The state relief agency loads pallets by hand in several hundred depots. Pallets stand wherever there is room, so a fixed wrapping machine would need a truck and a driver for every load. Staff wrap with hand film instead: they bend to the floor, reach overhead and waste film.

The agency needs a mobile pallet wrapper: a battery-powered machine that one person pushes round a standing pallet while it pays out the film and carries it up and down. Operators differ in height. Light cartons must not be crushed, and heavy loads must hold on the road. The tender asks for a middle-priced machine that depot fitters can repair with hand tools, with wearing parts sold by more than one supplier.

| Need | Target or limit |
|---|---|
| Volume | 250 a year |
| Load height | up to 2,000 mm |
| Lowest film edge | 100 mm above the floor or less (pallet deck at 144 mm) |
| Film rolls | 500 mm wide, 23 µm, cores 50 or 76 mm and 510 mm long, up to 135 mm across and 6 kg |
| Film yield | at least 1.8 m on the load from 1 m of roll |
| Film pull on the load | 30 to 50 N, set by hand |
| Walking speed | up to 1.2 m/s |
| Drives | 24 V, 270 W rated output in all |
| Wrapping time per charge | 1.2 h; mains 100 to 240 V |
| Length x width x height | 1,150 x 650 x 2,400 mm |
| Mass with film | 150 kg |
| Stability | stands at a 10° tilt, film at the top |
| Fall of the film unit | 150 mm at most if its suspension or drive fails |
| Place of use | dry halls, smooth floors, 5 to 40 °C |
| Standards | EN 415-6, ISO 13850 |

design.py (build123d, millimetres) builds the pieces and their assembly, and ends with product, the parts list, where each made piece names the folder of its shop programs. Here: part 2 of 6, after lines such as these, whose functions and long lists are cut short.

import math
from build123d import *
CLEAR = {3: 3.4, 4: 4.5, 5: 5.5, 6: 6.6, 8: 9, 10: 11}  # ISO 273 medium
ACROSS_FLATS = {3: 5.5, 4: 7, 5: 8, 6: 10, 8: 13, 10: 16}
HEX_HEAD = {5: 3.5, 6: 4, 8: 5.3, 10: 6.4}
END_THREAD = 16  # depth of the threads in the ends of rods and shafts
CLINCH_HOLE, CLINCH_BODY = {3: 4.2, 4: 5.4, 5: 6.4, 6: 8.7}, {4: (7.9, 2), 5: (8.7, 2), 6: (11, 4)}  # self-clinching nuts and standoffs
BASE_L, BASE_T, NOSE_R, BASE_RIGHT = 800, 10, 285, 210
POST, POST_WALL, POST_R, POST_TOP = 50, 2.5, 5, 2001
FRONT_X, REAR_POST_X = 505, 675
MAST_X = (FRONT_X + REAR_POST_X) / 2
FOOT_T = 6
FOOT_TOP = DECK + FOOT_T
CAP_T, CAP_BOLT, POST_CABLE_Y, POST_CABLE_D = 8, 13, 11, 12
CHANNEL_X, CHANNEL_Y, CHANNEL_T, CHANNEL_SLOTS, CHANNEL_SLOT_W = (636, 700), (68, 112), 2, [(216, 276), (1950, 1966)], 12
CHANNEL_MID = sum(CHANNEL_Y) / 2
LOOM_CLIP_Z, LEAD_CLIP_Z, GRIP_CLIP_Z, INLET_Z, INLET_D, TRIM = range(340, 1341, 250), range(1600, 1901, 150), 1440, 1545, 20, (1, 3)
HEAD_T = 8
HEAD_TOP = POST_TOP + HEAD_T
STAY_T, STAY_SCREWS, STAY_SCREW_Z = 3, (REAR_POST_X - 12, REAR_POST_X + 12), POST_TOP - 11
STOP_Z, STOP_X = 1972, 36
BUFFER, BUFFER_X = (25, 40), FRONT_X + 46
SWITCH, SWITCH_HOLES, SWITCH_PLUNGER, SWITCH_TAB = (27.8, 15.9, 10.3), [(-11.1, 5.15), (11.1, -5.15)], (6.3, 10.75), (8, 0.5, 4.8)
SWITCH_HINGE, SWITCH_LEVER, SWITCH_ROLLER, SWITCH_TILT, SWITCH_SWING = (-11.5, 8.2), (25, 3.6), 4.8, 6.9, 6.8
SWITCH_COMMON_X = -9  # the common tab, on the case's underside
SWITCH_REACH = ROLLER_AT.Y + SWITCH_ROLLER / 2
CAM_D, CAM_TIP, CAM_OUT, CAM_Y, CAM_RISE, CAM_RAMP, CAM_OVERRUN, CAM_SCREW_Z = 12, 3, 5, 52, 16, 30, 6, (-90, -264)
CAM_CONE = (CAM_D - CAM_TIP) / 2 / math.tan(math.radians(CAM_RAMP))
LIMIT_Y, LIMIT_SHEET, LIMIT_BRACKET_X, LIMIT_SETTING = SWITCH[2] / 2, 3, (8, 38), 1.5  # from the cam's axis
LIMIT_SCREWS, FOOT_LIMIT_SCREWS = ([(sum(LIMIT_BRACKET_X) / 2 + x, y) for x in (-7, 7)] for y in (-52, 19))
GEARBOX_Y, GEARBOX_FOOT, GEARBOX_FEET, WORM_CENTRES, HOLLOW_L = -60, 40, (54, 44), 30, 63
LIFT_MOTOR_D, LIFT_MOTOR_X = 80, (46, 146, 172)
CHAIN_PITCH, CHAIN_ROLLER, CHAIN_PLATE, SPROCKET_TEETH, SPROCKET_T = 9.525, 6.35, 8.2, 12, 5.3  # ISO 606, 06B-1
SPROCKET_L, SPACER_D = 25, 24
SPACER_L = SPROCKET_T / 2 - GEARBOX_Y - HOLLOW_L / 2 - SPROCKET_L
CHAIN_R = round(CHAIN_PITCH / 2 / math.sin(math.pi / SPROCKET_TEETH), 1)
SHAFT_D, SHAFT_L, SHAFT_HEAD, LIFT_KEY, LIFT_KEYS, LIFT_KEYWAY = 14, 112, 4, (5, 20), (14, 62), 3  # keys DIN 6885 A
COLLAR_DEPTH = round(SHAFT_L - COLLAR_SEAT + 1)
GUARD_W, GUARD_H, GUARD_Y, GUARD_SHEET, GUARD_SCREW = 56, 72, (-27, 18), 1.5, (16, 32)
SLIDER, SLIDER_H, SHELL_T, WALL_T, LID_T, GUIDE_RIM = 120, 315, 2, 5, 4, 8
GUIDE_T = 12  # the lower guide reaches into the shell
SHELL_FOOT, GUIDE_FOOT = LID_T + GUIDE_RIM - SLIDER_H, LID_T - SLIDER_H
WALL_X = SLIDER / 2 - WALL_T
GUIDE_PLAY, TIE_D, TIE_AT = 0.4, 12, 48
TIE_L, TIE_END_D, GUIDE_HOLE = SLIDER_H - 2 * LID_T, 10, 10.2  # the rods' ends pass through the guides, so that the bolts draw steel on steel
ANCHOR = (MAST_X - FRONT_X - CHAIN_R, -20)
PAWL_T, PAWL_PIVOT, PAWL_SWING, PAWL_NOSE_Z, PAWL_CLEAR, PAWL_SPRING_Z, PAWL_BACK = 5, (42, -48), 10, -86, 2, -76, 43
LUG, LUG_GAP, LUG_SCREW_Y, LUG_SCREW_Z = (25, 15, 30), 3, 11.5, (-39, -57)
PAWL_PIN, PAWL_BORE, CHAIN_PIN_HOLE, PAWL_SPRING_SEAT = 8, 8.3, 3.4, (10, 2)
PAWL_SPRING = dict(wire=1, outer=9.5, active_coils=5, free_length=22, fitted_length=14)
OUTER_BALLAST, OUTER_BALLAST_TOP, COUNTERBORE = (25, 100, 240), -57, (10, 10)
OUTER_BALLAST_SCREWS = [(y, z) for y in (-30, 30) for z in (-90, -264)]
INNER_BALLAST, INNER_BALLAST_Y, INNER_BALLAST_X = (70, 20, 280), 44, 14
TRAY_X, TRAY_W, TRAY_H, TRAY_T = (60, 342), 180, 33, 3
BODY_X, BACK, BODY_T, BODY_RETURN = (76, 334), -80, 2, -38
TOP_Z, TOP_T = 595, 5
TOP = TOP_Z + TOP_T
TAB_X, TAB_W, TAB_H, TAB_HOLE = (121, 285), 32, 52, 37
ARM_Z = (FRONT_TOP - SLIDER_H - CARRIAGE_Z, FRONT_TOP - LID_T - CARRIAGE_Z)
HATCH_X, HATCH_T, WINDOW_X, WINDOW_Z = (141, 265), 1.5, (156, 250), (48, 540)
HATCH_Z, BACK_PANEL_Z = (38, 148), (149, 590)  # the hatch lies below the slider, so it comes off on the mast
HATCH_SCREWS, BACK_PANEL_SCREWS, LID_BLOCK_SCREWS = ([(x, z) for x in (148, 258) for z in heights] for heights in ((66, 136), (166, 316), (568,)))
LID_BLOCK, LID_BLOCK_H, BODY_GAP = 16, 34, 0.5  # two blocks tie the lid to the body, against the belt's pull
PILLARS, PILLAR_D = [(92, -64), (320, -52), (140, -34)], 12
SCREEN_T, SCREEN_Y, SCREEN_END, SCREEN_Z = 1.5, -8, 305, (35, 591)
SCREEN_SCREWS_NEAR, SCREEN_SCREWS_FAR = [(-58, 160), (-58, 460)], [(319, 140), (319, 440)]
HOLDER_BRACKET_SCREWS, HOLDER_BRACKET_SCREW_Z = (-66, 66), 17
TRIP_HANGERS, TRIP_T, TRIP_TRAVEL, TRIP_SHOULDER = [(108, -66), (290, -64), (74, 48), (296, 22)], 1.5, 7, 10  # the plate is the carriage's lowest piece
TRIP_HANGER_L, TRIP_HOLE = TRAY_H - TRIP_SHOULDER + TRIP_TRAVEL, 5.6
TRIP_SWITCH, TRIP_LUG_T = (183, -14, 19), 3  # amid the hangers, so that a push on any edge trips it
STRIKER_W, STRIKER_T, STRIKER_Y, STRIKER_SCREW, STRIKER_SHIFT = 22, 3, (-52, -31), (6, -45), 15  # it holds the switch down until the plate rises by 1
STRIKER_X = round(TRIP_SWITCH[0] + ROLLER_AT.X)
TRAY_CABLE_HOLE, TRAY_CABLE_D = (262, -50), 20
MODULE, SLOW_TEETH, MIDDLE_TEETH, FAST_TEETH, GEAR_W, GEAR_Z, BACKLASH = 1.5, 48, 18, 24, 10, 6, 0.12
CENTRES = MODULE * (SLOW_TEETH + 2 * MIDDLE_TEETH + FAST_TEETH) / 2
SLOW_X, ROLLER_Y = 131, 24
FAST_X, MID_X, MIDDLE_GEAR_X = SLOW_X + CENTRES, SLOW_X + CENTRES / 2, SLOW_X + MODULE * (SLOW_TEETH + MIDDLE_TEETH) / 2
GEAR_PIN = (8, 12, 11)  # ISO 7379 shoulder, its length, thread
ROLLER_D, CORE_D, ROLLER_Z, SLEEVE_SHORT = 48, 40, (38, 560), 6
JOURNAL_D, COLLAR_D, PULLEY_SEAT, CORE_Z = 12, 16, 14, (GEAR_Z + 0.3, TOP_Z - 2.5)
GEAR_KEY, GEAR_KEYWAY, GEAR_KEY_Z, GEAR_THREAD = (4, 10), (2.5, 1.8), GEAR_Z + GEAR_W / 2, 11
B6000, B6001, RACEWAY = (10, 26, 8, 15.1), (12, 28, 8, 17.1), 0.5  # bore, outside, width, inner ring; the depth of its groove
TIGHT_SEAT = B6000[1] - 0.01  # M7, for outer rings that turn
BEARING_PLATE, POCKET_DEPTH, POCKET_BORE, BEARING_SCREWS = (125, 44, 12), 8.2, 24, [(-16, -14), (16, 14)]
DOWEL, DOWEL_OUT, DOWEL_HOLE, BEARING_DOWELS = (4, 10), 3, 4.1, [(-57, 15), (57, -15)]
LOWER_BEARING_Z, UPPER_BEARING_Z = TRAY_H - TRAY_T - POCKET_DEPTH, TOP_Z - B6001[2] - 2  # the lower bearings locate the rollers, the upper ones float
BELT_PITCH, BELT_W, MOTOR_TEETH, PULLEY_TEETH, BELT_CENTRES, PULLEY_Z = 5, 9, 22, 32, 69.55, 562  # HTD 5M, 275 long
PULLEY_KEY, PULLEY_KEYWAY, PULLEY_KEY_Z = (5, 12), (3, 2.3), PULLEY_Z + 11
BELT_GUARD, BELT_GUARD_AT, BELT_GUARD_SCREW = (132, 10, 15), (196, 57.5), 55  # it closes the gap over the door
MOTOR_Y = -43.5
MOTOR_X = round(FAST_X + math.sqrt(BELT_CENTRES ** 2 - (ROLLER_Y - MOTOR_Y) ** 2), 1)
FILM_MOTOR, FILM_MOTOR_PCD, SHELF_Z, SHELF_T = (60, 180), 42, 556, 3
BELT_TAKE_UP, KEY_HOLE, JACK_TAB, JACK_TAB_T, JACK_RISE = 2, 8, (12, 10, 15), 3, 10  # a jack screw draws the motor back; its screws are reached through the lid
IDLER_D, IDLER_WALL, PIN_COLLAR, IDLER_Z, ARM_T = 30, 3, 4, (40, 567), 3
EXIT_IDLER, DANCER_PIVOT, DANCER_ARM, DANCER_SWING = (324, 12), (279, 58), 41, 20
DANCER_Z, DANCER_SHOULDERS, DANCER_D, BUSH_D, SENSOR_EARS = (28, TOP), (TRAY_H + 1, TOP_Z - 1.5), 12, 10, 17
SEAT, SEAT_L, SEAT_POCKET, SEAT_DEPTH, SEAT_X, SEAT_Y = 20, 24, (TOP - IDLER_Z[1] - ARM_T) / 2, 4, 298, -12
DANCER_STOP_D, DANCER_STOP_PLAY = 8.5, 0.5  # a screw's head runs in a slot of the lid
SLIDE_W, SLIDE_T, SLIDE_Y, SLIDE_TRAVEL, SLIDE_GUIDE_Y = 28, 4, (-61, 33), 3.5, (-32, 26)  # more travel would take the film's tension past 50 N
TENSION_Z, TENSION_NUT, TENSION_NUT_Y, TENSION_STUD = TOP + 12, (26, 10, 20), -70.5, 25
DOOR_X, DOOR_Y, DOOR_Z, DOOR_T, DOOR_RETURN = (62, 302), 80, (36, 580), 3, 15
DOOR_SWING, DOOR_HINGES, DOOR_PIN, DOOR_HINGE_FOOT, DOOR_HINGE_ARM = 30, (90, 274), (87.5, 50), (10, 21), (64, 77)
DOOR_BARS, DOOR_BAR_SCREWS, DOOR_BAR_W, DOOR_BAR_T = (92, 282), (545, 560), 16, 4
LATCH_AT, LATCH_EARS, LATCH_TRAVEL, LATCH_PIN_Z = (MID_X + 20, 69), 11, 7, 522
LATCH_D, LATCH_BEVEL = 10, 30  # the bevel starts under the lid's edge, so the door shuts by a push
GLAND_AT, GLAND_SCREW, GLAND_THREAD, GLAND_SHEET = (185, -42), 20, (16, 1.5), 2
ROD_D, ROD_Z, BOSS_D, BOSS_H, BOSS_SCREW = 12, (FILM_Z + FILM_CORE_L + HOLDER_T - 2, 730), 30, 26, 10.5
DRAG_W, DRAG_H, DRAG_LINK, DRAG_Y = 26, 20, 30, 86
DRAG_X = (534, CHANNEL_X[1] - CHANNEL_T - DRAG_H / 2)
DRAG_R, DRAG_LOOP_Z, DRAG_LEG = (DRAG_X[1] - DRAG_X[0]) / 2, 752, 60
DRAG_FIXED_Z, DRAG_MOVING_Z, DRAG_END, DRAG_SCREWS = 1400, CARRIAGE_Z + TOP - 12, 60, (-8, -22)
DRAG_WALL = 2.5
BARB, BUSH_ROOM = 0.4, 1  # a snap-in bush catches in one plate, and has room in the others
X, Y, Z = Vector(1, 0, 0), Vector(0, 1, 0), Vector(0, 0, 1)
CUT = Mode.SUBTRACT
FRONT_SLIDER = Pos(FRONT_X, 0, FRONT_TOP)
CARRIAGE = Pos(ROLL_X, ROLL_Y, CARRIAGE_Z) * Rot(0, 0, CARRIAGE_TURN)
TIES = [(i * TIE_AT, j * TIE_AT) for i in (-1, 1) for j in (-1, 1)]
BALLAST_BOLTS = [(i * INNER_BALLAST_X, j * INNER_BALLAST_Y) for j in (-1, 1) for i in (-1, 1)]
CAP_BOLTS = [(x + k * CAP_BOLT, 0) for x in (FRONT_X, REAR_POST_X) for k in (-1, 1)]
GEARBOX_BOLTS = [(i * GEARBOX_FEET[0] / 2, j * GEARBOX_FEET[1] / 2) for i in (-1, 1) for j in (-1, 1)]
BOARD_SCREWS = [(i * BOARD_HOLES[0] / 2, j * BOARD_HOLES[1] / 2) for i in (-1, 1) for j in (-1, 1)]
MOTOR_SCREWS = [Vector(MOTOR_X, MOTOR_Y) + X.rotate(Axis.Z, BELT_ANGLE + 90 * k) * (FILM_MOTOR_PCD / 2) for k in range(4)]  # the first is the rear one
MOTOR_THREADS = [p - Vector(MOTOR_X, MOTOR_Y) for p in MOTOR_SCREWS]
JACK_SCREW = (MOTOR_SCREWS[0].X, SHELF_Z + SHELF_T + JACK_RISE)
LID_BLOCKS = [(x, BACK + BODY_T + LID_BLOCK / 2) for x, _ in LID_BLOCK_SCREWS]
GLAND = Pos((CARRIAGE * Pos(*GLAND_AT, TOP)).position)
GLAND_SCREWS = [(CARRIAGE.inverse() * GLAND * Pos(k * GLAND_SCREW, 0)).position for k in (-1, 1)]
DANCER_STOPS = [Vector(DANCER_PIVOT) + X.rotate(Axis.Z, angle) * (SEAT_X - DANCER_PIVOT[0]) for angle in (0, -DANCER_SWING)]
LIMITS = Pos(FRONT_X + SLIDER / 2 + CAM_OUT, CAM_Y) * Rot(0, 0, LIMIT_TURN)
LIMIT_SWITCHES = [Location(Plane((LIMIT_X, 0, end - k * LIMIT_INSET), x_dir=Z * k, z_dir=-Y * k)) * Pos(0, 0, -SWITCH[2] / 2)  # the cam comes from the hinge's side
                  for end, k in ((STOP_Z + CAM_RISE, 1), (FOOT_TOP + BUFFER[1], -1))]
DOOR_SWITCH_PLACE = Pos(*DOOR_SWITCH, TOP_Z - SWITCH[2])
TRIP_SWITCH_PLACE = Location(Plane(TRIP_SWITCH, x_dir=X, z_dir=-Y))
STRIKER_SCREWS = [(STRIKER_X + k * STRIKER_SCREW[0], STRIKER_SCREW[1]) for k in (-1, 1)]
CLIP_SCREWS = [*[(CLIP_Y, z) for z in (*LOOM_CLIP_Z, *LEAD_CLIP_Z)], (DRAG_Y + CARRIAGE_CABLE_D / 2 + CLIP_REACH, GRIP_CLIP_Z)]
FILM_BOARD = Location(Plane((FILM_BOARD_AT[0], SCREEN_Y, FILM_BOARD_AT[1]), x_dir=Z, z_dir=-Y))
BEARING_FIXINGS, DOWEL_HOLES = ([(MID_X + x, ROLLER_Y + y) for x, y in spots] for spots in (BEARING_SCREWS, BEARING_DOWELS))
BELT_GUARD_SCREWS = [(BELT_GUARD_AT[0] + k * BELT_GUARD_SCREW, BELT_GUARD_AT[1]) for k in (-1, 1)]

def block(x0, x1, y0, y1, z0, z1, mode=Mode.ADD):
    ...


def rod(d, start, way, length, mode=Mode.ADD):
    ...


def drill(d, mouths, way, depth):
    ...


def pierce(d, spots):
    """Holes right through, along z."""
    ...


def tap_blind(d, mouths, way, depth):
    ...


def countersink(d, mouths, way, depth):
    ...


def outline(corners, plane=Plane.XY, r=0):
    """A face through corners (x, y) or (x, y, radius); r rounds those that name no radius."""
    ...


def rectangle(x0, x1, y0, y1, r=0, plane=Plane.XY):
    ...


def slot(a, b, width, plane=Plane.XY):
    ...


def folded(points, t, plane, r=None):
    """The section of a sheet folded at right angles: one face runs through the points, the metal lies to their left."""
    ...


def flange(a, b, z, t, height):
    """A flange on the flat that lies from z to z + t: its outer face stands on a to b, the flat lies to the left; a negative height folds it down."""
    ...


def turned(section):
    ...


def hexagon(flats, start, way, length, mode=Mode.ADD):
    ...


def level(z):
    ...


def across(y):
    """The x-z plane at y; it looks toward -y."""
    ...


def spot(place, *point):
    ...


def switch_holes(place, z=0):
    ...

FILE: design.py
def make_channel():
    depth, w = CHANNEL_X[1] - CHANNEL_X[0], CHANNEL_Y[1] - CHANNEL_Y[0]
    with BuildPart() as channel:
        block(-w / 2, w / 2, 0, depth, FOOT_TOP, POST_TOP)
        block(CHANNEL_T - w / 2, w / 2 - CHANNEL_T, CHANNEL_T, depth, FOOT_TOP, POST_TOP, CUT)
        for ends in CHANNEL_SLOTS:
            extrude(slot(*[(0, z) for z in ends], CHANNEL_SLOT_W, across(CHANNEL_T)), CHANNEL_T, mode=CUT)
        drill(INLET_D, [(0, 0, INLET_Z)], Y, CHANNEL_T)
        drill(CLINCH_HOLE[4], [(y - CHANNEL_MID, 0, z) for y, z in CLIP_SCREWS], Y, CHANNEL_T)
        drill(CLINCH_HOLE[5], [(w / 2, CHANNEL_X[1] - x, STAY_SCREW_Z) for x in STAY_SCREWS], -X, CHANNEL_T)
        drill(CLEAR[4], [(DRAG_Y - CHANNEL_MID, 0, DRAG_FIXED_Z + z) for z in DRAG_SCREWS], Y, CHANNEL_T)
    return channel.part


def make_head_plate():
    x0, x1 = FRONT_X - POST / 2 - 2, REAR_POST_X + POST / 2 + 2
    with BuildPart() as plate:
        extrude(outline([(x0, -27), (MAST_X - 42, -27), (MAST_X - 42, -92), (MAST_X + 42, -92), (MAST_X + 42, -27), (x1, -27), (x1, 42), (x0, 42, 12)], r=4), HEAD_T)
        extrude(rectangle(MAST_X - 26, MAST_X + 26, -11, 11, 4), HEAD_T, mode=CUT)
        pierce(CLEAR[8], CAP_BOLTS)
        pierce(CLEAR[6], [(MAST_X + x, GEARBOX_Y + y) for x, y in GEARBOX_BOLTS])
        pierce(6, [(FRONT_X + STOP_X, 0), (REAR_POST_X - STOP_X, 0)])
        pierce(4, [*[spot(LIMITS, *p) for p in LIMIT_SCREWS], *[(MAST_X + k * GUARD_SCREW[0], GUARD_SCREW[1]) for k in (-1, 1)]])
        pierce(POST_CABLE_D + BUSH_ROOM, [(REAR_POST_X, POST_CABLE_Y)])
    return plate.part


def make_channel_stay():
    with BuildPart() as stay:
        extrude(folded([(-16, 0), (CHANNEL_Y[1], 0), (CHANNEL_Y[1], STAY_SCREW_Z - HEAD_TOP - 8)], STAY_T, Plane.YZ.offset(-23)), 46)
        pierce(CLEAR[8], [(-CAP_BOLT, 0), (CAP_BOLT, 0)])
        pierce(POST_CABLE_D + BUSH_ROOM, [(0, POST_CABLE_Y)])
        drill(CLEAR[5], [(x - REAR_POST_X, CHANNEL_Y[1], STAY_SCREW_Z - HEAD_TOP) for x in STAY_SCREWS], Y, STAY_T)
    return stay.part


def make_sprocket_guard():
    """It lies on its back; y is up, and the walls point toward the gearbox."""
    t, half, depth, g = GUARD_SHEET, GUARD_W / 2, GUARD_Y[1] - GUARD_Y[0], 2 * GUARD_SHEET + 0.5
    with BuildPart() as guard:
        block(2 * t - half, half - 2 * t, 2 * t, GUARD_H - 2 * t, 0, t)
        flange((g - half, 0), (half - g, 0), 0, t, -22)
        flange((half, g), (half, GUARD_H - g), 0, t, depth)
        flange((half - g, GUARD_H), (g - half, GUARD_H), 0, t, depth)
        flange((-half, GUARD_H - g), (-half, g), 0, t, depth)
        drill(CLEAR[4], [(k * GUARD_SCREW[0], 0, GUARD_Y[1] - GUARD_SCREW[1]) for k in (-1, 1)], Y, t)
    return guard.part


def limit_fixings(switch, screws, z):
    """Slots by which the switch is set to the cam, and its two threads; the bracket's face lies at the height z."""
    for x, y in screws:
        extrude(slot((x - LIMIT_SETTING, y), (x + LIMIT_SETTING, y), CLEAR[4]), LIMIT_SHEET, both=True, mode=CUT)
    drill(3, [(p.X, LIMIT_Y, p.Z - z) for p in switch_holes(switch)], Y, LIMIT_SHEET)


def make_limit_bracket():
    (x0, x1), t, low = LIMIT_BRACKET_X, LIMIT_SHEET, LIMIT_SWITCHES[0].position.Z - 16 - POST_TOP
    with BuildPart() as bracket:
        extrude(folded([(LIMIT_SCREWS[0][1] - 7, -t), (LIMIT_Y, -t), (LIMIT_Y, low)], t, Plane.YZ.offset(x0)), x1 - x0)
        limit_fixings(LIMIT_SWITCHES[0], LIMIT_SCREWS, POST_TOP)
    return bracket.part


def make_foot_limit_bracket():
    (x0, x1), t, high = LIMIT_BRACKET_X, LIMIT_SHEET, LIMIT_SWITCHES[1].position.Z + 16 - FOOT_TOP
    with BuildPart() as bracket:
        extrude(folded([(LIMIT_Y, high), (LIMIT_Y, 0), (FOOT_LIMIT_SCREWS[0][1] + 7, 0)], t, Plane.YZ.offset(x0)), x1 - x0)
        limit_fixings(LIMIT_SWITCHES[1], FOOT_LIMIT_SCREWS, FOOT_TOP)
    return bracket.part


def make_limit_cam():
    r, tip = CAM_D / 2, CAM_TIP / 2
    with BuildPart() as cam:
        turned([(0, -SLIDER_H), (tip, -SLIDER_H), (r, CAM_CONE - SLIDER_H), (r, CAM_RISE - CAM_CONE), (tip, CAM_RISE), (0, CAM_RISE)])
        block(-CAM_D, -CAM_OUT, -r, r, -SLIDER_H, CAM_RISE, CUT)  # the flat that lies on the slider's wall
        countersink(4, [(r, 0, z) for z in CAM_SCREW_Z], -X, CAM_D)
    return cam.part


def make_switch_body():
    (l, h, t), (x, y), (tab_l, tab_t, tab_w) = SWITCH, SWITCH_HINGE, SWITCH_TAB
    with BuildPart() as body:
        extrude(rectangle(-l / 2, l / 2, -h / 2, h / 2, 1), t)
        for z in (0, t - 2.4):  # ears for the lever's pin
            block(x - 1.5, x + 1.5, y - 1, y + 1, z, z + 2.4)
        drill(1.6, [(x, y, 1)], Z, t - 2)
        pierce(3.1, SWITCH_HOLES)
        drill(4, [(SWITCH_PLUNGER[0], h / 2, t / 2)], -Y, 6)
        block(SWITCH_COMMON_X - tab_t / 2, SWITCH_COMMON_X + tab_t / 2, -h / 2 - tab_l, -h / 2, (t - tab_w) / 2, (t + tab_w) / 2)
        for row in (-1.5, 4.5):
            block(l / 2, l / 2 + tab_l, row - tab_t / 2, row + tab_t / 2, (t - tab_w) / 2, (t + tab_w) / 2)
    return body.part


def make_switch_lever():
    """With its roller and the plunger, as it stands free."""
    (length, rise), middle = SWITCH_LEVER, SWITCH[2] / 2
    with BuildPart() as lever:
        with Locations(Location((*SWITCH_HINGE, middle), (0, 0, SWITCH_TILT))):
            Cylinder(0.7, SWITCH[2] - 2.2)
            block(0, length, 0.4, 0.9, -2.2, 2.2)
            for z in (-2.2, 1.7):
                block(length - 1.5, length + 1.5, 0.4, rise + 0.2, z, z + 0.5)
            with Locations((length, rise)):
                Cylinder(SWITCH_ROLLER / 2, 3.2)
                Cylinder(0.8, 5)
        rod(3, (SWITCH_PLUNGER[0], SWITCH_PLUNGER[1] + 0.1, middle), -Y, 4)
    return lever.part


def make_stop_screw():
    with BuildPart() as screw:
        rod(6, (0, 0, 0), -Z, 30)
        hexagon(ACROSS_FLATS[6], (0, 0, 0), Z, HEX_HEAD[6])
    return screw.part


def make_stop_pad():
    with BuildPart() as pad:
        turned([(0, HEX_HEAD[6]), (5.5, HEX_HEAD[6]), (5.5, HEX_HEAD[6] + 3, 1), (0, HEX_HEAD[6] + 3)])
    return pad.part


def cable_bush(hole, bore, wall):
    r, catch = hole / 2, -wall - 0.3
    with BuildPart() as bush:
        turned([(bore / 2, 1.5), (r + 2, 1.5), (r + 2, 0), (r - 0.1, 0), (r - 0.1, catch), (r + BARB, catch), (r - 0.6, catch - 3), (bore / 2, catch - 3)])
    return bush.part


def make_foot_buffer():
    (d, h), stud = BUFFER, FOOT_T + BASE_T
    with BuildPart() as buffer:
        turned([(0, -stud), (3, -stud), (3, 0), (d / 2, 0), (d / 2, h, 2), (0, h)])
    return buffer.part


def make_lift_gearbox():
    foot, half = GEARBOX_FOOT, 28
    with BuildPart() as case:
        extrude(outline([(-40, -foot), (40, -foot), (40, 57), (15, 57), (0, 47), (-15, 57), (-40, 57)], across(half), 5), 2 * half)
        block(-41, 41, -16, 16, 50, 58, CUT)
        block(-41, -34, -16, 16, -32, 8, CUT)
        for side in (-1, 1):
            for pocket in ([(-35, 52), (-17, 52), (-6, 43), (-35, 24)], [(35, 52), (17, 52), (6, 43), (35, 24)]):
                extrude(outline(pocket, across(side * half), 2), 5, both=True, mode=CUT)
            rod(74, (0, side * 20, 0), Y * side, 9)  # bearing cover
            drill(54, [(0, side * 29, 0)], -Y * side, 2)
            for k in range(4):
                rod(8, Vector(0, side * 29, 32).rotate(Axis.Y, 45 + 90 * k), Y * side, 2)
            drill(6.5, [(x, side * half, -31) for x in (-32, 32)], -Y * side, 6)
        rod(42, (-43, 0, WORM_CENTRES), X, 83)
        drill(32, [(-43, 0, WORM_CENTRES)], X, 1.5)  # the worm bearing's seal cap
        rod(LIFT_MOTOR_D, (40, 0, WORM_CENTRES), X, LIFT_MOTOR_X[0] - 40)
        drill(25.2, [(0, -half - 4, 0)], Y, 2 * half + 8)
        drill(6, [(x, y, -foot) for x, y in GEARBOX_BOLTS], Z, 11)
    return case.part


def make_lift_gearbox_output():
    with BuildPart() as output:
        rod(25, (0, -HOLLOW_L / 2, 0), Y, HOLLOW_L)
        drill(SHAFT_D, [(0, -HOLLOW_L / 2, 0)], Y, HOLLOW_L)
        block(-LIFT_KEY[0] / 2, LIFT_KEY[0] / 2, -HOLLOW_L / 2, HOLLOW_L / 2, 0, SHAFT_D / 2 + 2.3, CUT)
    return output.part


def make_lift_motor():
    (start, can, end), r = LIFT_MOTOR_X, LIFT_MOTOR_D / 2
    with BuildPart() as motor:
        turned([(0, start), (r, start), (r, start + 8), (r - 1, start + 8), (r - 1, start + 10), (r, start + 10), (r, start + 18), (r - 1, start + 18), (r - 1, start + 20),
                (r, start + 20), (r, can, 2), (30, can), (30, end, 3), (12, end), (12, end - 2), (0, end - 2)])
        rod(18, (0, -36, can + 12), Y, 72)  # brush caps
    return motor.part


def make_lift_motor_plug():
    with BuildPart() as plug:
        extrude(rectangle(0, 30, -15, 15, 4, level(5)), -43)
        rod(60, (0, 0, WORM_CENTRES), X, 30, CUT)
        rod(20, (0, 0, -27), -X, 14)
        rod(15, (-14, 0, -27), -X, 8)
    return plug.part


def make_lift_shaft():
    r = SHAFT_D / 2
    with BuildPart() as shaft:
        turned([(0, -SHAFT_HEAD), (9.5, -SHAFT_HEAD), (10, 0.5 - SHAFT_HEAD), (10, 0), (r, 0), (r, SHAFT_L - 0.8), (r - 0.8, SHAFT_L), (0, SHAFT_L)])
        tap_blind(8, [(0, 0, SHAFT_L)], -Z, END_THREAD)
        for z in LIFT_KEYS:
            reach = (LIFT_KEY[1] - LIFT_KEY[0]) / 2
            extrude(slot((0, z - reach), (0, z + reach), LIFT_KEY[0], across(r)), LIFT_KEYWAY, mode=CUT)
    return shaft.part


def make_shaft_collar():
    with BuildPart() as collar:
        turned([(7.6, 0), (12, 0), (12, 1.5), (17, 1.5), (17, 24), (16, 25), (10, 25), (10, 33), (9, 34), (4.5, 34), (4.5, COLLAR_DEPTH), (7.1, COLLAR_DEPTH), (7.1, 0.5)])
    return collar.part


def make_sprocket():
    length = SPROCKET_L
    with BuildPart() as sprocket:
        turned([(SHAFT_D / 2, 0), (16, 0), (CHAIN_R + 2, 1.2), (CHAIN_R + 2, SPROCKET_T - 1.2), (16, SPROCKET_T), (12.5, SPROCKET_T), (12.5, length), (SHAFT_D / 2, length)])
        with PolarLocations(CHAIN_R + 1.5, SPROCKET_TEETH):
            Cylinder(CHAIN_ROLLER / 2 + 0.6, 3 * SPROCKET_T, mode=CUT)
        with PolarLocations(CHAIN_R, SPROCKET_TEETH):
            Cylinder(CHAIN_ROLLER / 2, 3 * SPROCKET_T, mode=CUT)
        block(-LIFT_KEY[0] / 2, LIFT_KEY[0] / 2, 0, SHAFT_D / 2 + 2.3, 0, length, CUT)
    return sprocket.part


def make_sprocket_spacer():
    return sleeve(SHAFT_D + 0.2, SPACER_D, SPACER_L)


def make_chain_end():
    """The connecting link and the first links of the lift chain; its lowest pin lies at the origin."""
    with BuildPart() as chain:
        for k in range(5):
            inside = 2.9 if k % 2 else 4.3
            for y in (inside + 1.2, -inside):
                extrude(slot((0, k * CHAIN_PITCH), (0, (k + 1) * CHAIN_PITCH), CHAIN_PLATE, across(y)), 1.2)
            rod(CHAIN_ROLLER, (0, -2.9, (k + 1) * CHAIN_PITCH), Y, 5.8)
        for k in range(6):
            rod(3.3, (0, -6.5, k * CHAIN_PITCH), Y, 13)
    return chain.part


# ---------------------------------------------------------------- sliders

def make_slider_shell():
    half = SLIDER / 2
    with BuildPart() as shell:
        extrude(folded([(half, half), (-half, half), (-half, -half), (half, -half)], SHELL_T, level(SHELL_FOOT)), -SHELL_FOOT - LID_T)
    return shell.part


def make_slider_wall():
    half, gap = SLIDER / 2 - SHELL_T, PAWL_T / 2 + 0.5
    swing = math.radians(PAWL_SWING)
    sill = round(PAWL_PIVOT[1] - 2 / math.cos(swing) - (SLIDER / 2 - PAWL_PIVOT[0]) * math.tan(swing), 1)  # the thrown pawl lands here
    with BuildPart() as wall:
        extrude(outline([(-half, SHELL_FOOT), (half, SHELL_FOOT), (half, -LID_T), (gap, -LID_T), (gap, sill), (-gap, sill), (-gap, -LID_T), (-half, -LID_T)], Plane.YZ.offset(WALL_X)), WALL_T)
        countersink(5, [(SLIDER / 2, k * LUG_SCREW_Y, z) for k in (-1, 1) for z in LUG_SCREW_Z], -X, WALL_T)
        drill(5, [(SLIDER / 2, y, z) for y, z in OUTER_BALLAST_SCREWS], -X, WALL_T)
        drill(4, [(SLIDER / 2, CAM_Y, z) for z in CAM_SCREW_Z], -X, WALL_T)
        drill(PAWL_SPRING_SEAT[0], [(WALL_X, 0, PAWL_SPRING_Z)], X, PAWL_SPRING_SEAT[1])
    return wall.part


def post_window(z, thickness, play, r):
    half = POST / 2 + play
    extrude(rectangle(-half, half, -half, half, r, level(z)), thickness, mode=CUT)


def guide_plug():
    """What of a guide lies inside the shell."""
    half = SLIDER / 2 - SHELL_T - 0.3
    extrude(rectangle(-half, WALL_X - 0.3, -half, half, 4), GUIDE_T)


def make_upper_guide():
    with BuildPart() as guide:
        guide_plug()
        post_window(0, GUIDE_T, GUIDE_PLAY, 4.5)
        pierce(GUIDE_HOLE, TIES + BALLAST_BOLTS)
    return guide.part


def make_lower_guide():
    half = SLIDER / 2
    with BuildPart() as guide:
        extrude(rectangle(-half, half, -half, half, 4), GUIDE_RIM)
        guide_plug()
        post_window(0, GUIDE_T, GUIDE_PLAY, 4.5)
        pierce(GUIDE_HOLE, TIES)
    return guide.part


def make_tie_rod():
    r = TIE_END_D / 2
    with BuildPart() as bar:
        end = [(0, 0), (r - 0.3, 0), (r, 0.3), (r, GUIDE_T), (TIE_D / 2, GUIDE_T)]
        turned([*end, *[(radius, TIE_L - z) for radius, z in end[::-1]]])
        tap_blind(6, [(0, 0, 0)], Z, END_THREAD)
        tap_blind(6, [(0, 0, TIE_L)], -Z, END_THREAD)
    return bar.part


def make_slider_lid():
    half = SLIDER / 2
    with BuildPart() as lid:
        extrude(rectangle(-half, half, -half, half, 4), LID_T)
        post_window(0, LID_T, 2, 5)
        pierce(CLEAR[6], TIES + BALLAST_BOLTS)
    return lid.part


def make_carriage_arm():
    half, t, to_slider = SLIDER / 2, LID_T, FRONT_SLIDER.inverse() * CARRIAGE
    on_back = lambda x, off: tuple(spot(to_slider, x, BACK - off, 0))[:2]
    (near, far), w = TAB_X, TAB_W / 2
    with BuildPart() as arm:
        corners = [(-half, -half, 4), (half, -half, 4), (half, half, 4), (14, half, 12), (14, 102, 8), on_back(far + w, 3 * t), on_back(far - w, 3 * t), on_back(far - w, 5 * t),
                   (-24, half, 6), (-half, half, 4), (-half, 24, 6), on_back(near + w, 5 * t), on_back(near + w, 3 * t), on_back(near - w, 3 * t), (-102, -14, 8), (-half, -14, 12)]
        extrude(outline(corners), t)
        for x in TAB_X:
            flange(on_back(x + w, 0), on_back(x - w, 0), 0, t, TAB_H)
            drill(CLEAR[8], [(*on_back(x, 0), TAB_HOLE)], (X - Y).normalized(), t)
        post_window(0, t, 2, 5)
        pierce(CLEAR[6], TIES)
    return arm.part


def make_pawl():
    """The chain's pull holds its heel on the slider's wall; with the chain slack, the spring throws its nose into the post."""
    (px, pz), (ax, az), sz, nose = PAWL_PIVOT, ANCHOR, PAWL_SPRING_Z, POST / 2 + PAWL_CLEAR
    with BuildPart() as pawl:
        corners = [(px - 9, pz + 9, 6), (ax - 5, pz + 9, 3), (ax - 5, az + 4.5, 4), (ax + 5, az + 4.5, 4), (ax + 5, pz - 2, 4),
                   (px + 9, pz - 2, 1.5), (px + 9, pz - 9, 5), (PAWL_BACK, pz - 16, 4), (PAWL_BACK, sz + 2.5, 0.6), (PAWL_BACK + 3, sz + 2.5), (PAWL_BACK + 3, sz - 2.5), (PAWL_BACK, sz - 2.5, 0.6),
                   (PAWL_BACK, PAWL_NOSE_Z + 1, 2), (WALL_X, PAWL_NOSE_Z + 1, 1), (WALL_X, PAWL_NOSE_Z - 6, 1), (nose, PAWL_NOSE_Z - 6), (nose, PAWL_NOSE_Z + 1, 2), (px - 9, PAWL_NOSE_Z + 2, 2)]
        extrude(outline(corners, across(PAWL_T / 2)), PAWL_T)
        drill(PAWL_BORE, [(px, -PAWL_T / 2, pz)], Y, PAWL_T)
        drill(CHAIN_PIN_HOLE, [(ax, -PAWL_T / 2, az)], Y, PAWL_T)
    return pawl.part


def make_pawl_lug():
    """The origin lies on the pin's axis, at the face toward the pawl."""
    (l, t, h), back = LUG, WALL_X - PAWL_PIVOT[0]
    with BuildPart() as lug:
        block(back - l, back, 0, t, -h / 2, h / 2)
        drill(PAWL_PIN, [(0, 0, 0)], Y, t)
        tap_blind(5, [(back, LUG_SCREW_Y - LUG_GAP, z - PAWL_PIVOT[1]) for z in LUG_SCREW_Z], -X, 9)
    return lug.part


def coil(wire, outer, fitted_length, **_):
    return sleeve(outer - 2 * wire, outer, fitted_length)


def make_pawl_spring():
    return coil(**PAWL_SPRING)


def make_outer_ballast():
    t, w, h = OUTER_BALLAST
    mouths = [(t, y, z - OUTER_BALLAST_TOP) for y, z in OUTER_BALLAST_SCREWS]
    with BuildPart() as ballast:
        block(0, t, -w / 2, w / 2, -h, 0)
        drill(CLEAR[5], mouths, -X, t)
        drill(COUNTERBORE[0], mouths, -X, COUNTERBORE[1])
    return ballast.part


def make_inner_ballast():
    w, t, h = INNER_BALLAST
    with BuildPart() as ballast:
        block(-w / 2, w / 2, -t / 2, t / 2, -h, 0)
        tap_blind(6, [(k * INNER_BALLAST_X, 0, 0) for k in (-1, 1)], -Z, END_THREAD)
    return ballast.part


# ---------------------------------------------------------------- carriage frame

def make_carriage_tray():
    (x0, x1), half, t, skin = TRAY_X, TRAY_W / 2, TRAY_T, TRAY_H - TRAY_T
    with BuildPart() as tray:
        block(x0 + 2 * t, x1 - 2 * t, 2 * t - half, half - 2 * t, skin, TRAY_H)
        g = 2 * t + 0.5
        flange((x0 + g, -half), (x1 - g, -half), skin, t, -TRAY_H)
        flange((x1, g - half), (x1, half - g), skin, t, -TRAY_H)
        flange((x1 - g, half), (x0 + g, half), skin, t, -TRAY_H)
        flange((x0, half - g), (x0, g - half), skin, t, -TRAY_H)
        pierce(COLLAR_D + 4, [(SLOW_X, ROLLER_Y), (FAST_X, ROLLER_Y)])
        pierce(TRAY_CABLE_D, [TRAY_CABLE_HOLE])
        pierce(TRIP_HOLE, TRIP_HANGERS)
        extrude(rectangle(STRIKER_X - STRIKER_W / 2 - 3, STRIKER_X + STRIKER_W / 2 + 3, STRIKER_Y[0], TRIP_SWITCH[1] - 1, 2, level(skin)), t, mode=CUT)  # for the trip switch's striker
        pierce(CLEAR[6], PILLARS + BEARING_FIXINGS)
        pierce(DOWEL_HOLE, DOWEL_HOLES)
        pierce(CLEAR[5], [EXIT_IDLER])
        pierce(BUSH_D, [DANCER_PIVOT])
        pierce(3, [(DANCER_PIVOT[0] + k * SENSOR_EARS, DANCER_PIVOT[1]) for k in (-1, 1)])
        drill(CLINCH_HOLE[6], [(x0, y, HOLDER_BRACKET_SCREW_Z) for y in HOLDER_BRACKET_SCREWS], X, t)
        drill(CLINCH_HOLE[5], [(x, half, z) for x in DOOR_HINGES for z in DOOR_HINGE_FOOT], -Y, t)
    return tray.part

def make_carriage_body():
    (x0, x1), t = BODY_X, BODY_T
    with BuildPart() as body:
        extrude(folded([(x0, BODY_RETURN), (x0, BACK), (x1, BACK), (x1, BODY_RETURN)], t, level(TRAY_H)), TOP_Z - BODY_GAP - TRAY_H)
        extrude(rectangle(*WINDOW_X, *WINDOW_Z, 8, across(BACK + t)), t, mode=CUT)
        drill(CLEAR[8], [(x, BACK, z + TAB_HOLE) for x in TAB_X for z in ARM_Z], Y, t)
        drill(CLEAR[4], [(x, BACK, z) for x, z in SCREEN_SCREWS_FAR], Y, t)
        drill(CLEAR[5], [(x, BACK, z) for x, z in (*LID_BLOCK_SCREWS, JACK_SCREW)], Y, t)  # oversize: the pillars set the lid's height
        drill(CLINCH_HOLE[4], [(x, BACK, z) for x, z in HATCH_SCREWS + BACK_PANEL_SCREWS], Y, t)
        drill(CLINCH_HOLE[4], [(x0, y, z) for y, z in SCREEN_SCREWS_NEAR], X, t)
    return body.part


def make_motor_shelf():
    (x0, x1), wall, front, play = [x + k * LID_BLOCK / 2 for (x, _), k in zip(LID_BLOCKS, (-1, 1))], BACK + BODY_T, MOTOR_Y + 31, Y * BELT_TAKE_UP
    with BuildPart() as shelf:
        extrude(outline([(x0, wall), (x1, wall), (x1, front, 8), (MOTOR_X - 32, front, 8), (MOTOR_X - 32, wall + 20, 6), (x0, wall + 20, 4)]), SHELF_T)
        for centre, width in ((Vector(MOTOR_X, MOTOR_Y), 25.4), *[(p, CLEAR[4]) for p in MOTOR_SCREWS]):  # slots to tighten the belt
            extrude(slot(centre - play, centre + play, width), SHELF_T, mode=CUT)
    return shelf.part


def make_jack_tab():
    """The origin lies on the shelf, at the motor's rear screw."""
    (w, back, h), t = JACK_TAB, JACK_TAB_T
    with BuildPart() as tab:
        extrude(folded([(-back, h), (-back, 0), (w / 2, 0)], t, Plane.YZ.offset(-w / 2)), w)
        pierce(CLEAR[4], [(0, 0)])
        drill(4, [(0, -back, JACK_RISE)], Y, t)
    return tab.part


def make_lid_block():
    half = LID_BLOCK / 2
    with BuildPart() as tie:
        block(-half, half, -half, half, -LID_BLOCK_H, 0)
        tap_blind(6, [(0, 0, 0)], -Z, END_THREAD)
        drill(4, [(0, -half, LID_BLOCK_SCREWS[0][1] - TOP_Z)], Y, LID_BLOCK)
    return tie.part


def make_trip_hanger():
    flats = ACROSS_FLATS[4]
    with BuildPart() as hanger:
        rod(1.18 * flats, (0, 0, 0), Z, TRIP_HANGER_L)
        chamfer(hanger.edges().filter_by(GeomType.CIRCLE), 0.08 * flats)
        with BuildSketch():
            RegularPolygon(flats / 2, 6, major_radius=False, rotation=30)
        extrude(amount=TRIP_HANGER_L, mode=Mode.INTERSECT)
        drill(4, [(0, 0, 0)], Z, 10)
        drill(4, [(0, 0, TRIP_HANGER_L)], -Z, 10)
    return hanger.part


def make_trip_lug():
    (x, y, z), reach = TRIP_SWITCH, SWITCH[0] / 2 + 3
    with BuildPart() as lug:
        extrude(outline([(x - reach, z - 10, 2), (x + reach, z - 10, 2), (x + reach, TRAY_H - TRAY_T), (x - reach, TRAY_H - TRAY_T)], across(y + TRIP_LUG_T)), TRIP_LUG_T)
        drill(3, switch_holes(TRIP_SWITCH_PLACE), Y, TRIP_LUG_T)
    return lug.part


def make_trip_plate():
    """It covers the tray's rim and the holder bracket."""
    (x0, x1), half = TRAY_X, TRAY_W / 2
    with BuildPart() as plate:
        extrude(outline([(x1, -half), (x1, half), (x0 - 16, half), (-42, 0, 27), (x0 - 16, -half)], r=5), TRIP_T)
        pierce(CLEAR[4], TRIP_HANGERS + STRIKER_SCREWS)
        pierce(13, [(0, 0)])  # room for the head of the roll pin's screw
    return plate.part


def make_trip_striker():
    """It stands on the trip plate, and hooks over the switch's roller."""
    (heel, leg), t, top = STRIKER_Y, STRIKER_T, TRIP_SWITCH[2] + SWITCH_REACH + TRIP_TRAVEL
    with BuildPart() as striker:
        extrude(folded([(heel, 0), (leg, 0), (leg, top), (TRIP_SWITCH[1], top)], t, Plane.YZ.offset(STRIKER_X - STRIKER_W / 2)), STRIKER_W)
        pierce(4, STRIKER_SCREWS)
    return striker.part


def make_pillar():
    length = TOP_Z - TRAY_H
    with BuildPart() as bar:
        rod(PILLAR_D, (0, 0, 0), Z, length)
        tap_blind(6, [(0, 0, 0)], Z, END_THREAD)
        tap_blind(6, [(0, 0, length)], -Z, END_THREAD)
    return bar.part


def make_carriage_lid():
    seat_way, (rest, full) = SEAT / 2 + 0.2, DANCER_STOPS
    inward = (full - rest).normalized() * DANCER_STOP_PLAY
    with BuildPart() as lid:
        extrude(outline([(BODY_X[1], BACK - 2), (BODY_X[1], DOOR_Y, 12), (52, DOOR_Y, 12), (-28, 0, 18), (54, BACK - 2, 12)], r=3), TOP_T)
        extrude(rectangle(SEAT_X - seat_way, SEAT_X + seat_way, SEAT_Y - seat_way - 4.5, SEAT_Y + SLIDE_TRAVEL + seat_way + 0.5), TOP_T, mode=CUT)
        extrude(slot(rest + inward, full - inward, DANCER_STOP_D + 2 * DANCER_STOP_PLAY), TOP_T, mode=CUT)
        pierce(ROD_D + 0.5, [(0, 0)])
        pierce(KEY_HOLE, MOTOR_SCREWS)
        pierce(CLEAR[4], [(0, -BOSS_SCREW), (0, BOSS_SCREW), (SEAT_X - 8, TENSION_NUT_Y), (SEAT_X + 8, TENSION_NUT_Y), *BELT_GUARD_SCREWS])
        pierce(CLEAR[6], PILLARS + BEARING_FIXINGS + LID_BLOCKS)
        pierce(DOWEL_HOLE, DOWEL_HOLES)
        pierce(CLEAR[5], [EXIT_IDLER])
        pierce(BUSH_D, [DANCER_PIVOT])
        pierce(LATCH_D + 0.6, [LATCH_AT])
        pierce(GLAND_THREAD[0], [GLAND_AT])  # M16 x 1.5
        pierce(5, GLAND_SCREWS)
        pierce(4, [(SEAT_X, y) for y in SLIDE_GUIDE_Y])
        pierce(3, switch_holes(DOOR_SWITCH_PLACE))
    return lid.part


def make_belt_guard():
    l, w, h = BELT_GUARD
    with BuildPart() as guard:
        block(-l / 2, l / 2, -w / 2, w / 2, -h, 0)
        pierce(4, [(-BELT_GUARD_SCREW, 0), (BELT_GUARD_SCREW, 0)])
    return guard.part


def make_hatch():
    with BuildPart() as hatch:
        extrude(rectangle(*HATCH_X, *HATCH_Z, 3), HATCH_T)
        pierce(CLEAR[4], HATCH_SCREWS)
    return hatch.part


def make_back_panel():
    with BuildPart() as panel:
        extrude(rectangle(*HATCH_X, *BACK_PANEL_Z, 3), HATCH_T)
        pierce(CLEAR[4], [*BACK_PANEL_SCREWS, JACK_SCREW])
        pierce(CLEAR[5], LID_BLOCK_SCREWS)
    return panel.part


def make_screen():
    t, near, back = SCREEN_T, BODY_X[0] - SCREEN_T, BACK + BODY_T
    with BuildPart() as screen:
        extrude(folded([(SCREEN_END + 22, back + t), (SCREEN_END, back + t), (SCREEN_END, SCREEN_Y), (near, SCREEN_Y), (near, BACK + 4)], t, level(SCREEN_Z[0])), SCREEN_Z[1] - SCREEN_Z[0])
        block(100, 270, SCREEN_Y - t, SCREEN_Y, SHELF_Z, SCREEN_Z[1], CUT)  # the belt passes here
        block(270, SCREEN_END, SEAT_Y - SEAT, SCREEN_Y, TOP - SEAT_L - 2, SCREEN_Z[1], CUT)  # and here the tension slide's seat
        drill(CLEAR[4], [(near, y, z) for y, z in SCREEN_SCREWS_NEAR], X, t)
        drill(CLINCH_HOLE[4], [(x, back, z) for x, z in SCREEN_SCREWS_FAR], Y, t)
        drill(CLINCH_HOLE[3], [spot(FILM_BOARD, x, y, 0) for x, y in BOARD_SCREWS], -Y, t)
    return screen.part


def make_chain_bracket():
    reach, middle = DRAG_X[0] - DRAG_H / 2 - GLAND.position.X, DRAG_Y - GLAND.position.Y
    rear, near = (spot(GLAND.inverse() * CARRIAGE, p.X, p.Y, TOP) for p in MOTOR_SCREWS[::3])
    with BuildPart() as bracket:
        extrude(outline([(-30, -16, 4), (reach - 4, -16), (reach - 4, 21), (-30, 21, 4)]), GLAND_SHEET)
        flange((reach, -16), (reach, 21), 0, GLAND_SHEET, -46)
        pierce(GLAND_THREAD[0] + 0.5, [(0, 0)])
        pierce(CLEAR[5], [(-GLAND_SCREW, 0), (GLAND_SCREW, 0)])
        extrude(slot(rear, rear + Y * KEY_HOLE, KEY_HOLE), GLAND_SHEET, mode=CUT)  # a key reaches two of the film motor's screws here
        pierce(KEY_HOLE, [near])
        drill(CLEAR[4], [(reach, middle, DRAG_MOVING_Z - GLAND.position.Z + z) for z in DRAG_SCREWS], -X, GLAND_SHEET)
    return bracket.part


def make_gland():
    with BuildPart() as gland:
        turned([(4, -8), (8, -8), (8, 5.5), (10.6, 5.5), (10.6, 25, 5), (4, 25)])
        hexagon(19, (0, 0, 0), Z, 3.5)
        hexagon(19, (0, 0, 7), Z, 10)
        pierce(8, [(0, 0)])
    return gland.part


def drag_links(stations):
    """Cable chain links between stations (x, z): two cheeks, and a crossbar on each side."""
    for k, (a, b) in enumerate(zip(stations, stations[1:])):
        inset, run = k % 2, Vector(b) - Vector(a)
        for y in (DRAG_W / 2 - inset, 3 - DRAG_W / 2):
            extrude(slot(a, b, DRAG_H - inset, across(y + (inset * 0.5 if y < 0 else 0))), 3 - inset * 0.5)
        with Locations(Plane(((a[0] + b[0]) / 2, 0, (a[1] + b[1]) / 2), x_dir=(run.X, 0, run.Y), z_dir=Y)):
            with Locations((0, DRAG_H / 2 - 2), (0, 2 - DRAG_H / 2)):
                Box(10, 2, DRAG_W - 4)


def make_drag_bend():
    """The links of half the bend, which hang from one run."""
    bend = [(-DRAG_R * math.cos(math.pi * k / 8), -DRAG_R * math.sin(math.pi * k / 8)) for k in range(5)]
    with BuildPart() as links:
        drag_links([*[(-DRAG_R, z) for z in range(DRAG_LEG, 0, -DRAG_LINK)], *bend])
        split(bisect_by=Plane.YZ, keep=Keep.BOTTOM)
    return links.part


def make_drag_end():
    """An end bracket and its first link; it is screwed on at -x."""
    with BuildPart() as end:
        drag_links([(0, -z) for z in range(DRAG_LINK + 5, DRAG_END + 6, DRAG_LINK)])
        block(-DRAG_H / 2, DRAG_H / 2, -DRAG_W / 2, DRAG_W / 2, -32, 0)
        block(DRAG_WALL - DRAG_H / 2, DRAG_H / 2, 3 - DRAG_W / 2, DRAG_W / 2 - 3, -32, 0, CUT)
        drill(CLEAR[4], [(-DRAG_H / 2, 0, z) for z in DRAG_SCREWS], X, DRAG_WALL)
    return end.part


# ---------------------------------------------------------------- pre-stretch

def make_bearing_plate():
    (l, w, t), seats = BEARING_PLATE, [(k * CENTRES / 2, 0, 0) for k in (-1, 1)]
    with BuildPart() as plate:
        block(-l / 2, l / 2, -w / 2, w / 2, -t, 0)
        drill(B6001[1], seats, -Z, POCKET_DEPTH)
        pierce(POCKET_BORE, seats)
        pierce(6, [*BEARING_SCREWS, (MIDDLE_GEAR_X - MID_X, 0)])
        pierce(DOWEL[0], BEARING_DOWELS)
    return plate.part


def make_top_bearing_plate():
    l, w, t = BEARING_PLATE
    with BuildPart() as plate:
        block(-l / 2, l / 2, -w / 2, w / 2, -t, 0)
        pierce(B6001[1], [(k * CENTRES / 2, 0) for k in (-1, 1)])
        pierce(6, BEARING_SCREWS)
        pierce(DOWEL[0], BEARING_DOWELS)
    return plate.part


def roller_section():
    """From the gear's end up: journal, collar, core, collar, pulley seat, journal."""
    (z0, z1), (low, high), shoulder = CORE_Z, ROLLER_Z, LOWER_BEARING_Z + B6001[2]
    r, collar, core, seat = JOURNAL_D / 2, COLLAR_D / 2, CORE_D / 2, PULLEY_SEAT / 2
    return [(0, z0), (r - 0.5, z0), (r, z0 + 0.5), (r, shoulder), (collar, shoulder), (collar, low), (core - 1, low), (core, low + 1), (core, high - 1), (core - 1, high),
            (seat + 3, high), (seat + 3, PULLEY_Z), (seat, PULLEY_Z), (seat, UPPER_BEARING_Z - 0.3), (seat - 0.3, UPPER_BEARING_Z), (r, UPPER_BEARING_Z), (r, z1 - 0.5), (r - 0.5, z1), (0, z1)]


def make_roller_core():
    """Core and journals are one piece, so that they run true."""
    gear_reach, pulley_reach = ((length - width) / 2 for width, length in (GEAR_KEY, PULLEY_KEY))
    with BuildPart() as core:
        turned(roller_section())
        tap_blind(5, [(0, 0, CORE_Z[0])], Z, GEAR_THREAD)
        extrude(slot((0, CORE_Z[0]), (0, GEAR_KEY_Z + gear_reach), GEAR_KEY[0], across(JOURNAL_D / 2)), GEAR_KEYWAY[0], mode=CUT)
        extrude(slot((0, PULLEY_KEY_Z - pulley_reach), (0, PULLEY_KEY_Z + pulley_reach), PULLEY_KEY[0], across(PULLEY_SEAT / 2)), PULLEY_KEYWAY[0], mode=CUT)
    return core.part


def rubber_coat(stock):
    low, high, r = ROLLER_Z[0] + SLEEVE_SHORT, ROLLER_Z[1] - SLEEVE_SHORT, ROLLER_D / 2
    with BuildPart() as rubber:
        turned([(CORE_D / 2, low), (r - 1.5, low), (r + stock, low + 1.5 + stock), (r + stock, high - 1.5 - stock), (r - 1.5, high), (CORE_D / 2, high)])
    return rubber.part


def make_roller_rubber():
    return rubber_coat(0)


def spur_gear(teeth, keyed=True):
    pitch, alpha = MODULE * teeth / 2, math.radians(20)
    base, root, tip = pitch * math.cos(alpha), pitch - 1.25 * MODULE, pitch + MODULE
    involute = lambda r: math.tan(math.acos(min(base / r, 1))) - math.acos(min(base / r, 1))
    half_gap = lambda r: (math.pi * MODULE / 2 + BACKLASH) / (2 * pitch) - involute(pitch) + involute(r)
    flank = [(r * math.cos(half_gap(r)), r * math.sin(half_gap(r))) for r in (root + (tip + 0.2 - root) * k / 4 for k in range(5))]
    with BuildPart() as gear:
        with BuildSketch(mode=Mode.PRIVATE) as gap:
            with BuildLine():
                Spline(*flank)
                Line(flank[-1], (flank[-1][0], -flank[-1][1]))
                Spline(*[(x, -y) for x, y in flank[::-1]])
                Line((flank[0][0], -flank[0][1]), flank[0])
            make_face()
        with BuildSketch():
            Circle(tip)
            with PolarLocations(0, teeth):
                add(gap.sketch, mode=CUT)
        extrude(amount=GEAR_W)
        pierce(JOURNAL_D, [(0, 0)])
        if keyed:
            block(0, JOURNAL_D / 2 + GEAR_KEYWAY[1], -GEAR_KEY[0] / 2, GEAR_KEY[0] / 2, 0, GEAR_W, CUT)
    return gear.part


def make_slow_gear():
    return spur_gear(SLOW_TEETH)


def make_middle_gear():
    return spur_gear(MIDDLE_TEETH, keyed=False)


def make_gear_pin():
    d, length, thread = GEAR_PIN
    return socket_screw(6, thread, [(3, 0), (d / 2 - 0.01, 0), (d / 2 - 0.01, length), (6.5, length), (6.5, length + 5.5)], length + 5.5)


def make_fast_gear():
    return spur_gear(FAST_TEETH)


def make_gear_spacer():
    length = LOWER_BEARING_Z - GEAR_Z - GEAR_W
    with BuildPart() as spacer:
        turned([(6.1, 0), (COLLAR_D / 2, 0), (COLLAR_D / 2, length), (6.1, length)])
    return spacer.part


def belt_radius(teeth):
    return teeth * BELT_PITCH / (2 * math.pi) - 0.57


def pulley(teeth, bore, hub, flanges, keyed=False):
    r = belt_radius(teeth)
    with BuildPart() as wheel:
        rod(2 * r, (0, 0, 8), Z, BELT_W + 1)
        with PolarLocations(r - 0.6, teeth):
            Cylinder(1.5, 40, mode=CUT)
        for z in (7, 9 + BELT_W)[:flanges]:
            rod(2 * r + 4, (0, 0, z), Z, 1)
        rod(hub, (0, 0, 0), Z, 7)
        pierce(bore, [(0, 0)])
        drill(4, [(0, 0, 3.5)], X, hub / 2)
        if keyed:
            block(-PULLEY_KEY[0] / 2, PULLEY_KEY[0] / 2, 0, bore / 2 + PULLEY_KEYWAY[1], 0, BELT_W + 10, CUT)
    return wheel.part


def make_motor_pulley():
    """It has only its lower flange, so that the belt slides on from above."""
    return pulley(MOTOR_TEETH, 8, 20, flanges=1)


def make_roller_pulley():
    return pulley(PULLEY_TEETH, PULLEY_SEAT, 26, flanges=2, keyed=True)


def make_belt():
    """The roller's pulley lies at the origin, the motor's along +x."""
    big, small = belt_radius(PULLEY_TEETH), belt_radius(MOTOR_TEETH)
    lean = math.asin((big - small) / BELT_CENTRES)
    with BuildPart() as belt:
        with BuildSketch():
            for grow, mode in ((1.7, Mode.ADD), (0, CUT)):
                a, b = [Vector(x + (r + grow) * math.sin(lean), (r + grow) * math.cos(lean)) for x, r in ((0, big), (BELT_CENTRES, small))]
                with BuildLine():
                    Line(a, b)
                    ThreePointArc(b, (BELT_CENTRES + small + grow, 0), (b.X, -b.Y))
                    Line((b.X, -b.Y), (a.X, -a.Y))
                    ThreePointArc((a.X, -a.Y), (-big - grow, 0), a)
                make_face(mode=mode)
            runs = [a + (b - a).normalized() * (BELT_PITCH * k) for k in range(3, 12)]
            with Locations(*[(p.X, side * (p.Y - 0.5)) for p in runs for side in (-1, 1)]):
                Circle(1.45)
        extrude(amount=BELT_W)
    return belt.part


def make_film_motor():
    r, length = FILM_MOTOR[0] / 2, FILM_MOTOR[1]
    with BuildPart() as motor:
        turned([(0, -length), (r - 4, -length), (r, 4 - length), (r, -52), (r - 1, -52), (r - 1, -50), (r, -50), (r, 0), (12.5, 0), (12.5, 2), (4.05, 2), (4.05, -20), (0, -20)])
        drill(4, MOTOR_THREADS, -Z, 10)
    return motor.part


def make_film_motor_shaft():
    with BuildPart() as shaft:
        rod(8, (0, 0, -19.8), Z, 46)
        block(3.5, 4, -4, 4, 5, 27, CUT)
    return shaft.part


def idler(length):
    bore, seat, depth, r = IDLER_D / 2 - IDLER_WALL, TIGHT_SEAT / 2, B6000[2], IDLER_D / 2
    with BuildPart() as tube:
        end = [(r, 0.4), (r - 0.4, 0), (seat + 0.4, 0), (seat, 0.4), (seat, depth), (bore, depth)]
        turned([*end, *[(radius, length - z) for radius, z in end[::-1]]])
    return tube.part


def make_idler():
    return idler(IDLER_Z[1] - IDLER_Z[0] - 2 * PIN_COLLAR)


def make_exit_idler():
    return idler(TOP_Z - TRAY_H - 2 * PIN_COLLAR)


def make_idler_pin():
    r, end = B6000[0] / 2, PIN_COLLAR + B6000[2]
    with BuildPart() as pin:
        turned([(2.5, 0), (6.7, 0), (7, 0.3), (7, PIN_COLLAR), (r, PIN_COLLAR), (r, end - 0.5), (r - 0.5, end), (2.5, end)])
    return pin.part


def make_door():
    (x0, x1), back = DOOR_X, DOOR_Y - DOOR_RETURN
    with BuildPart() as door:
        extrude(folded([(x1, back), (x1, DOOR_Y), (x0, DOOR_Y), (x0, back)], DOOR_T, level(DOOR_Z[0])), DOOR_Z[1] - DOOR_Z[0])
        for z0, z1 in ((DOOR_Z[0], DOOR_PIN[1]), (IDLER_Z[1] - 4, DOOR_Z[1])):  # clear of the dancer's arms
            block(x1 - 2 * DOOR_T, x1, back, DOOR_Y, z0, z1, CUT)
        extrude(rectangle(LATCH_AT[0] - 11, LATCH_AT[0] + 11, LATCH_PIN_Z - 13, LATCH_PIN_Z + 36, 6, across(DOOR_Y)), DOOR_T, mode=CUT)  # finger hole
        drill(CLINCH_HOLE[5], [(x, DOOR_Y, z) for x in DOOR_HINGES for z in DOOR_HINGE_ARM], -Y, DOOR_T)
        drill(CLINCH_HOLE[4], [(x, DOOR_Y, z) for x in DOOR_BARS for z in DOOR_BAR_SCREWS], -Y, DOOR_T)
    return door.part
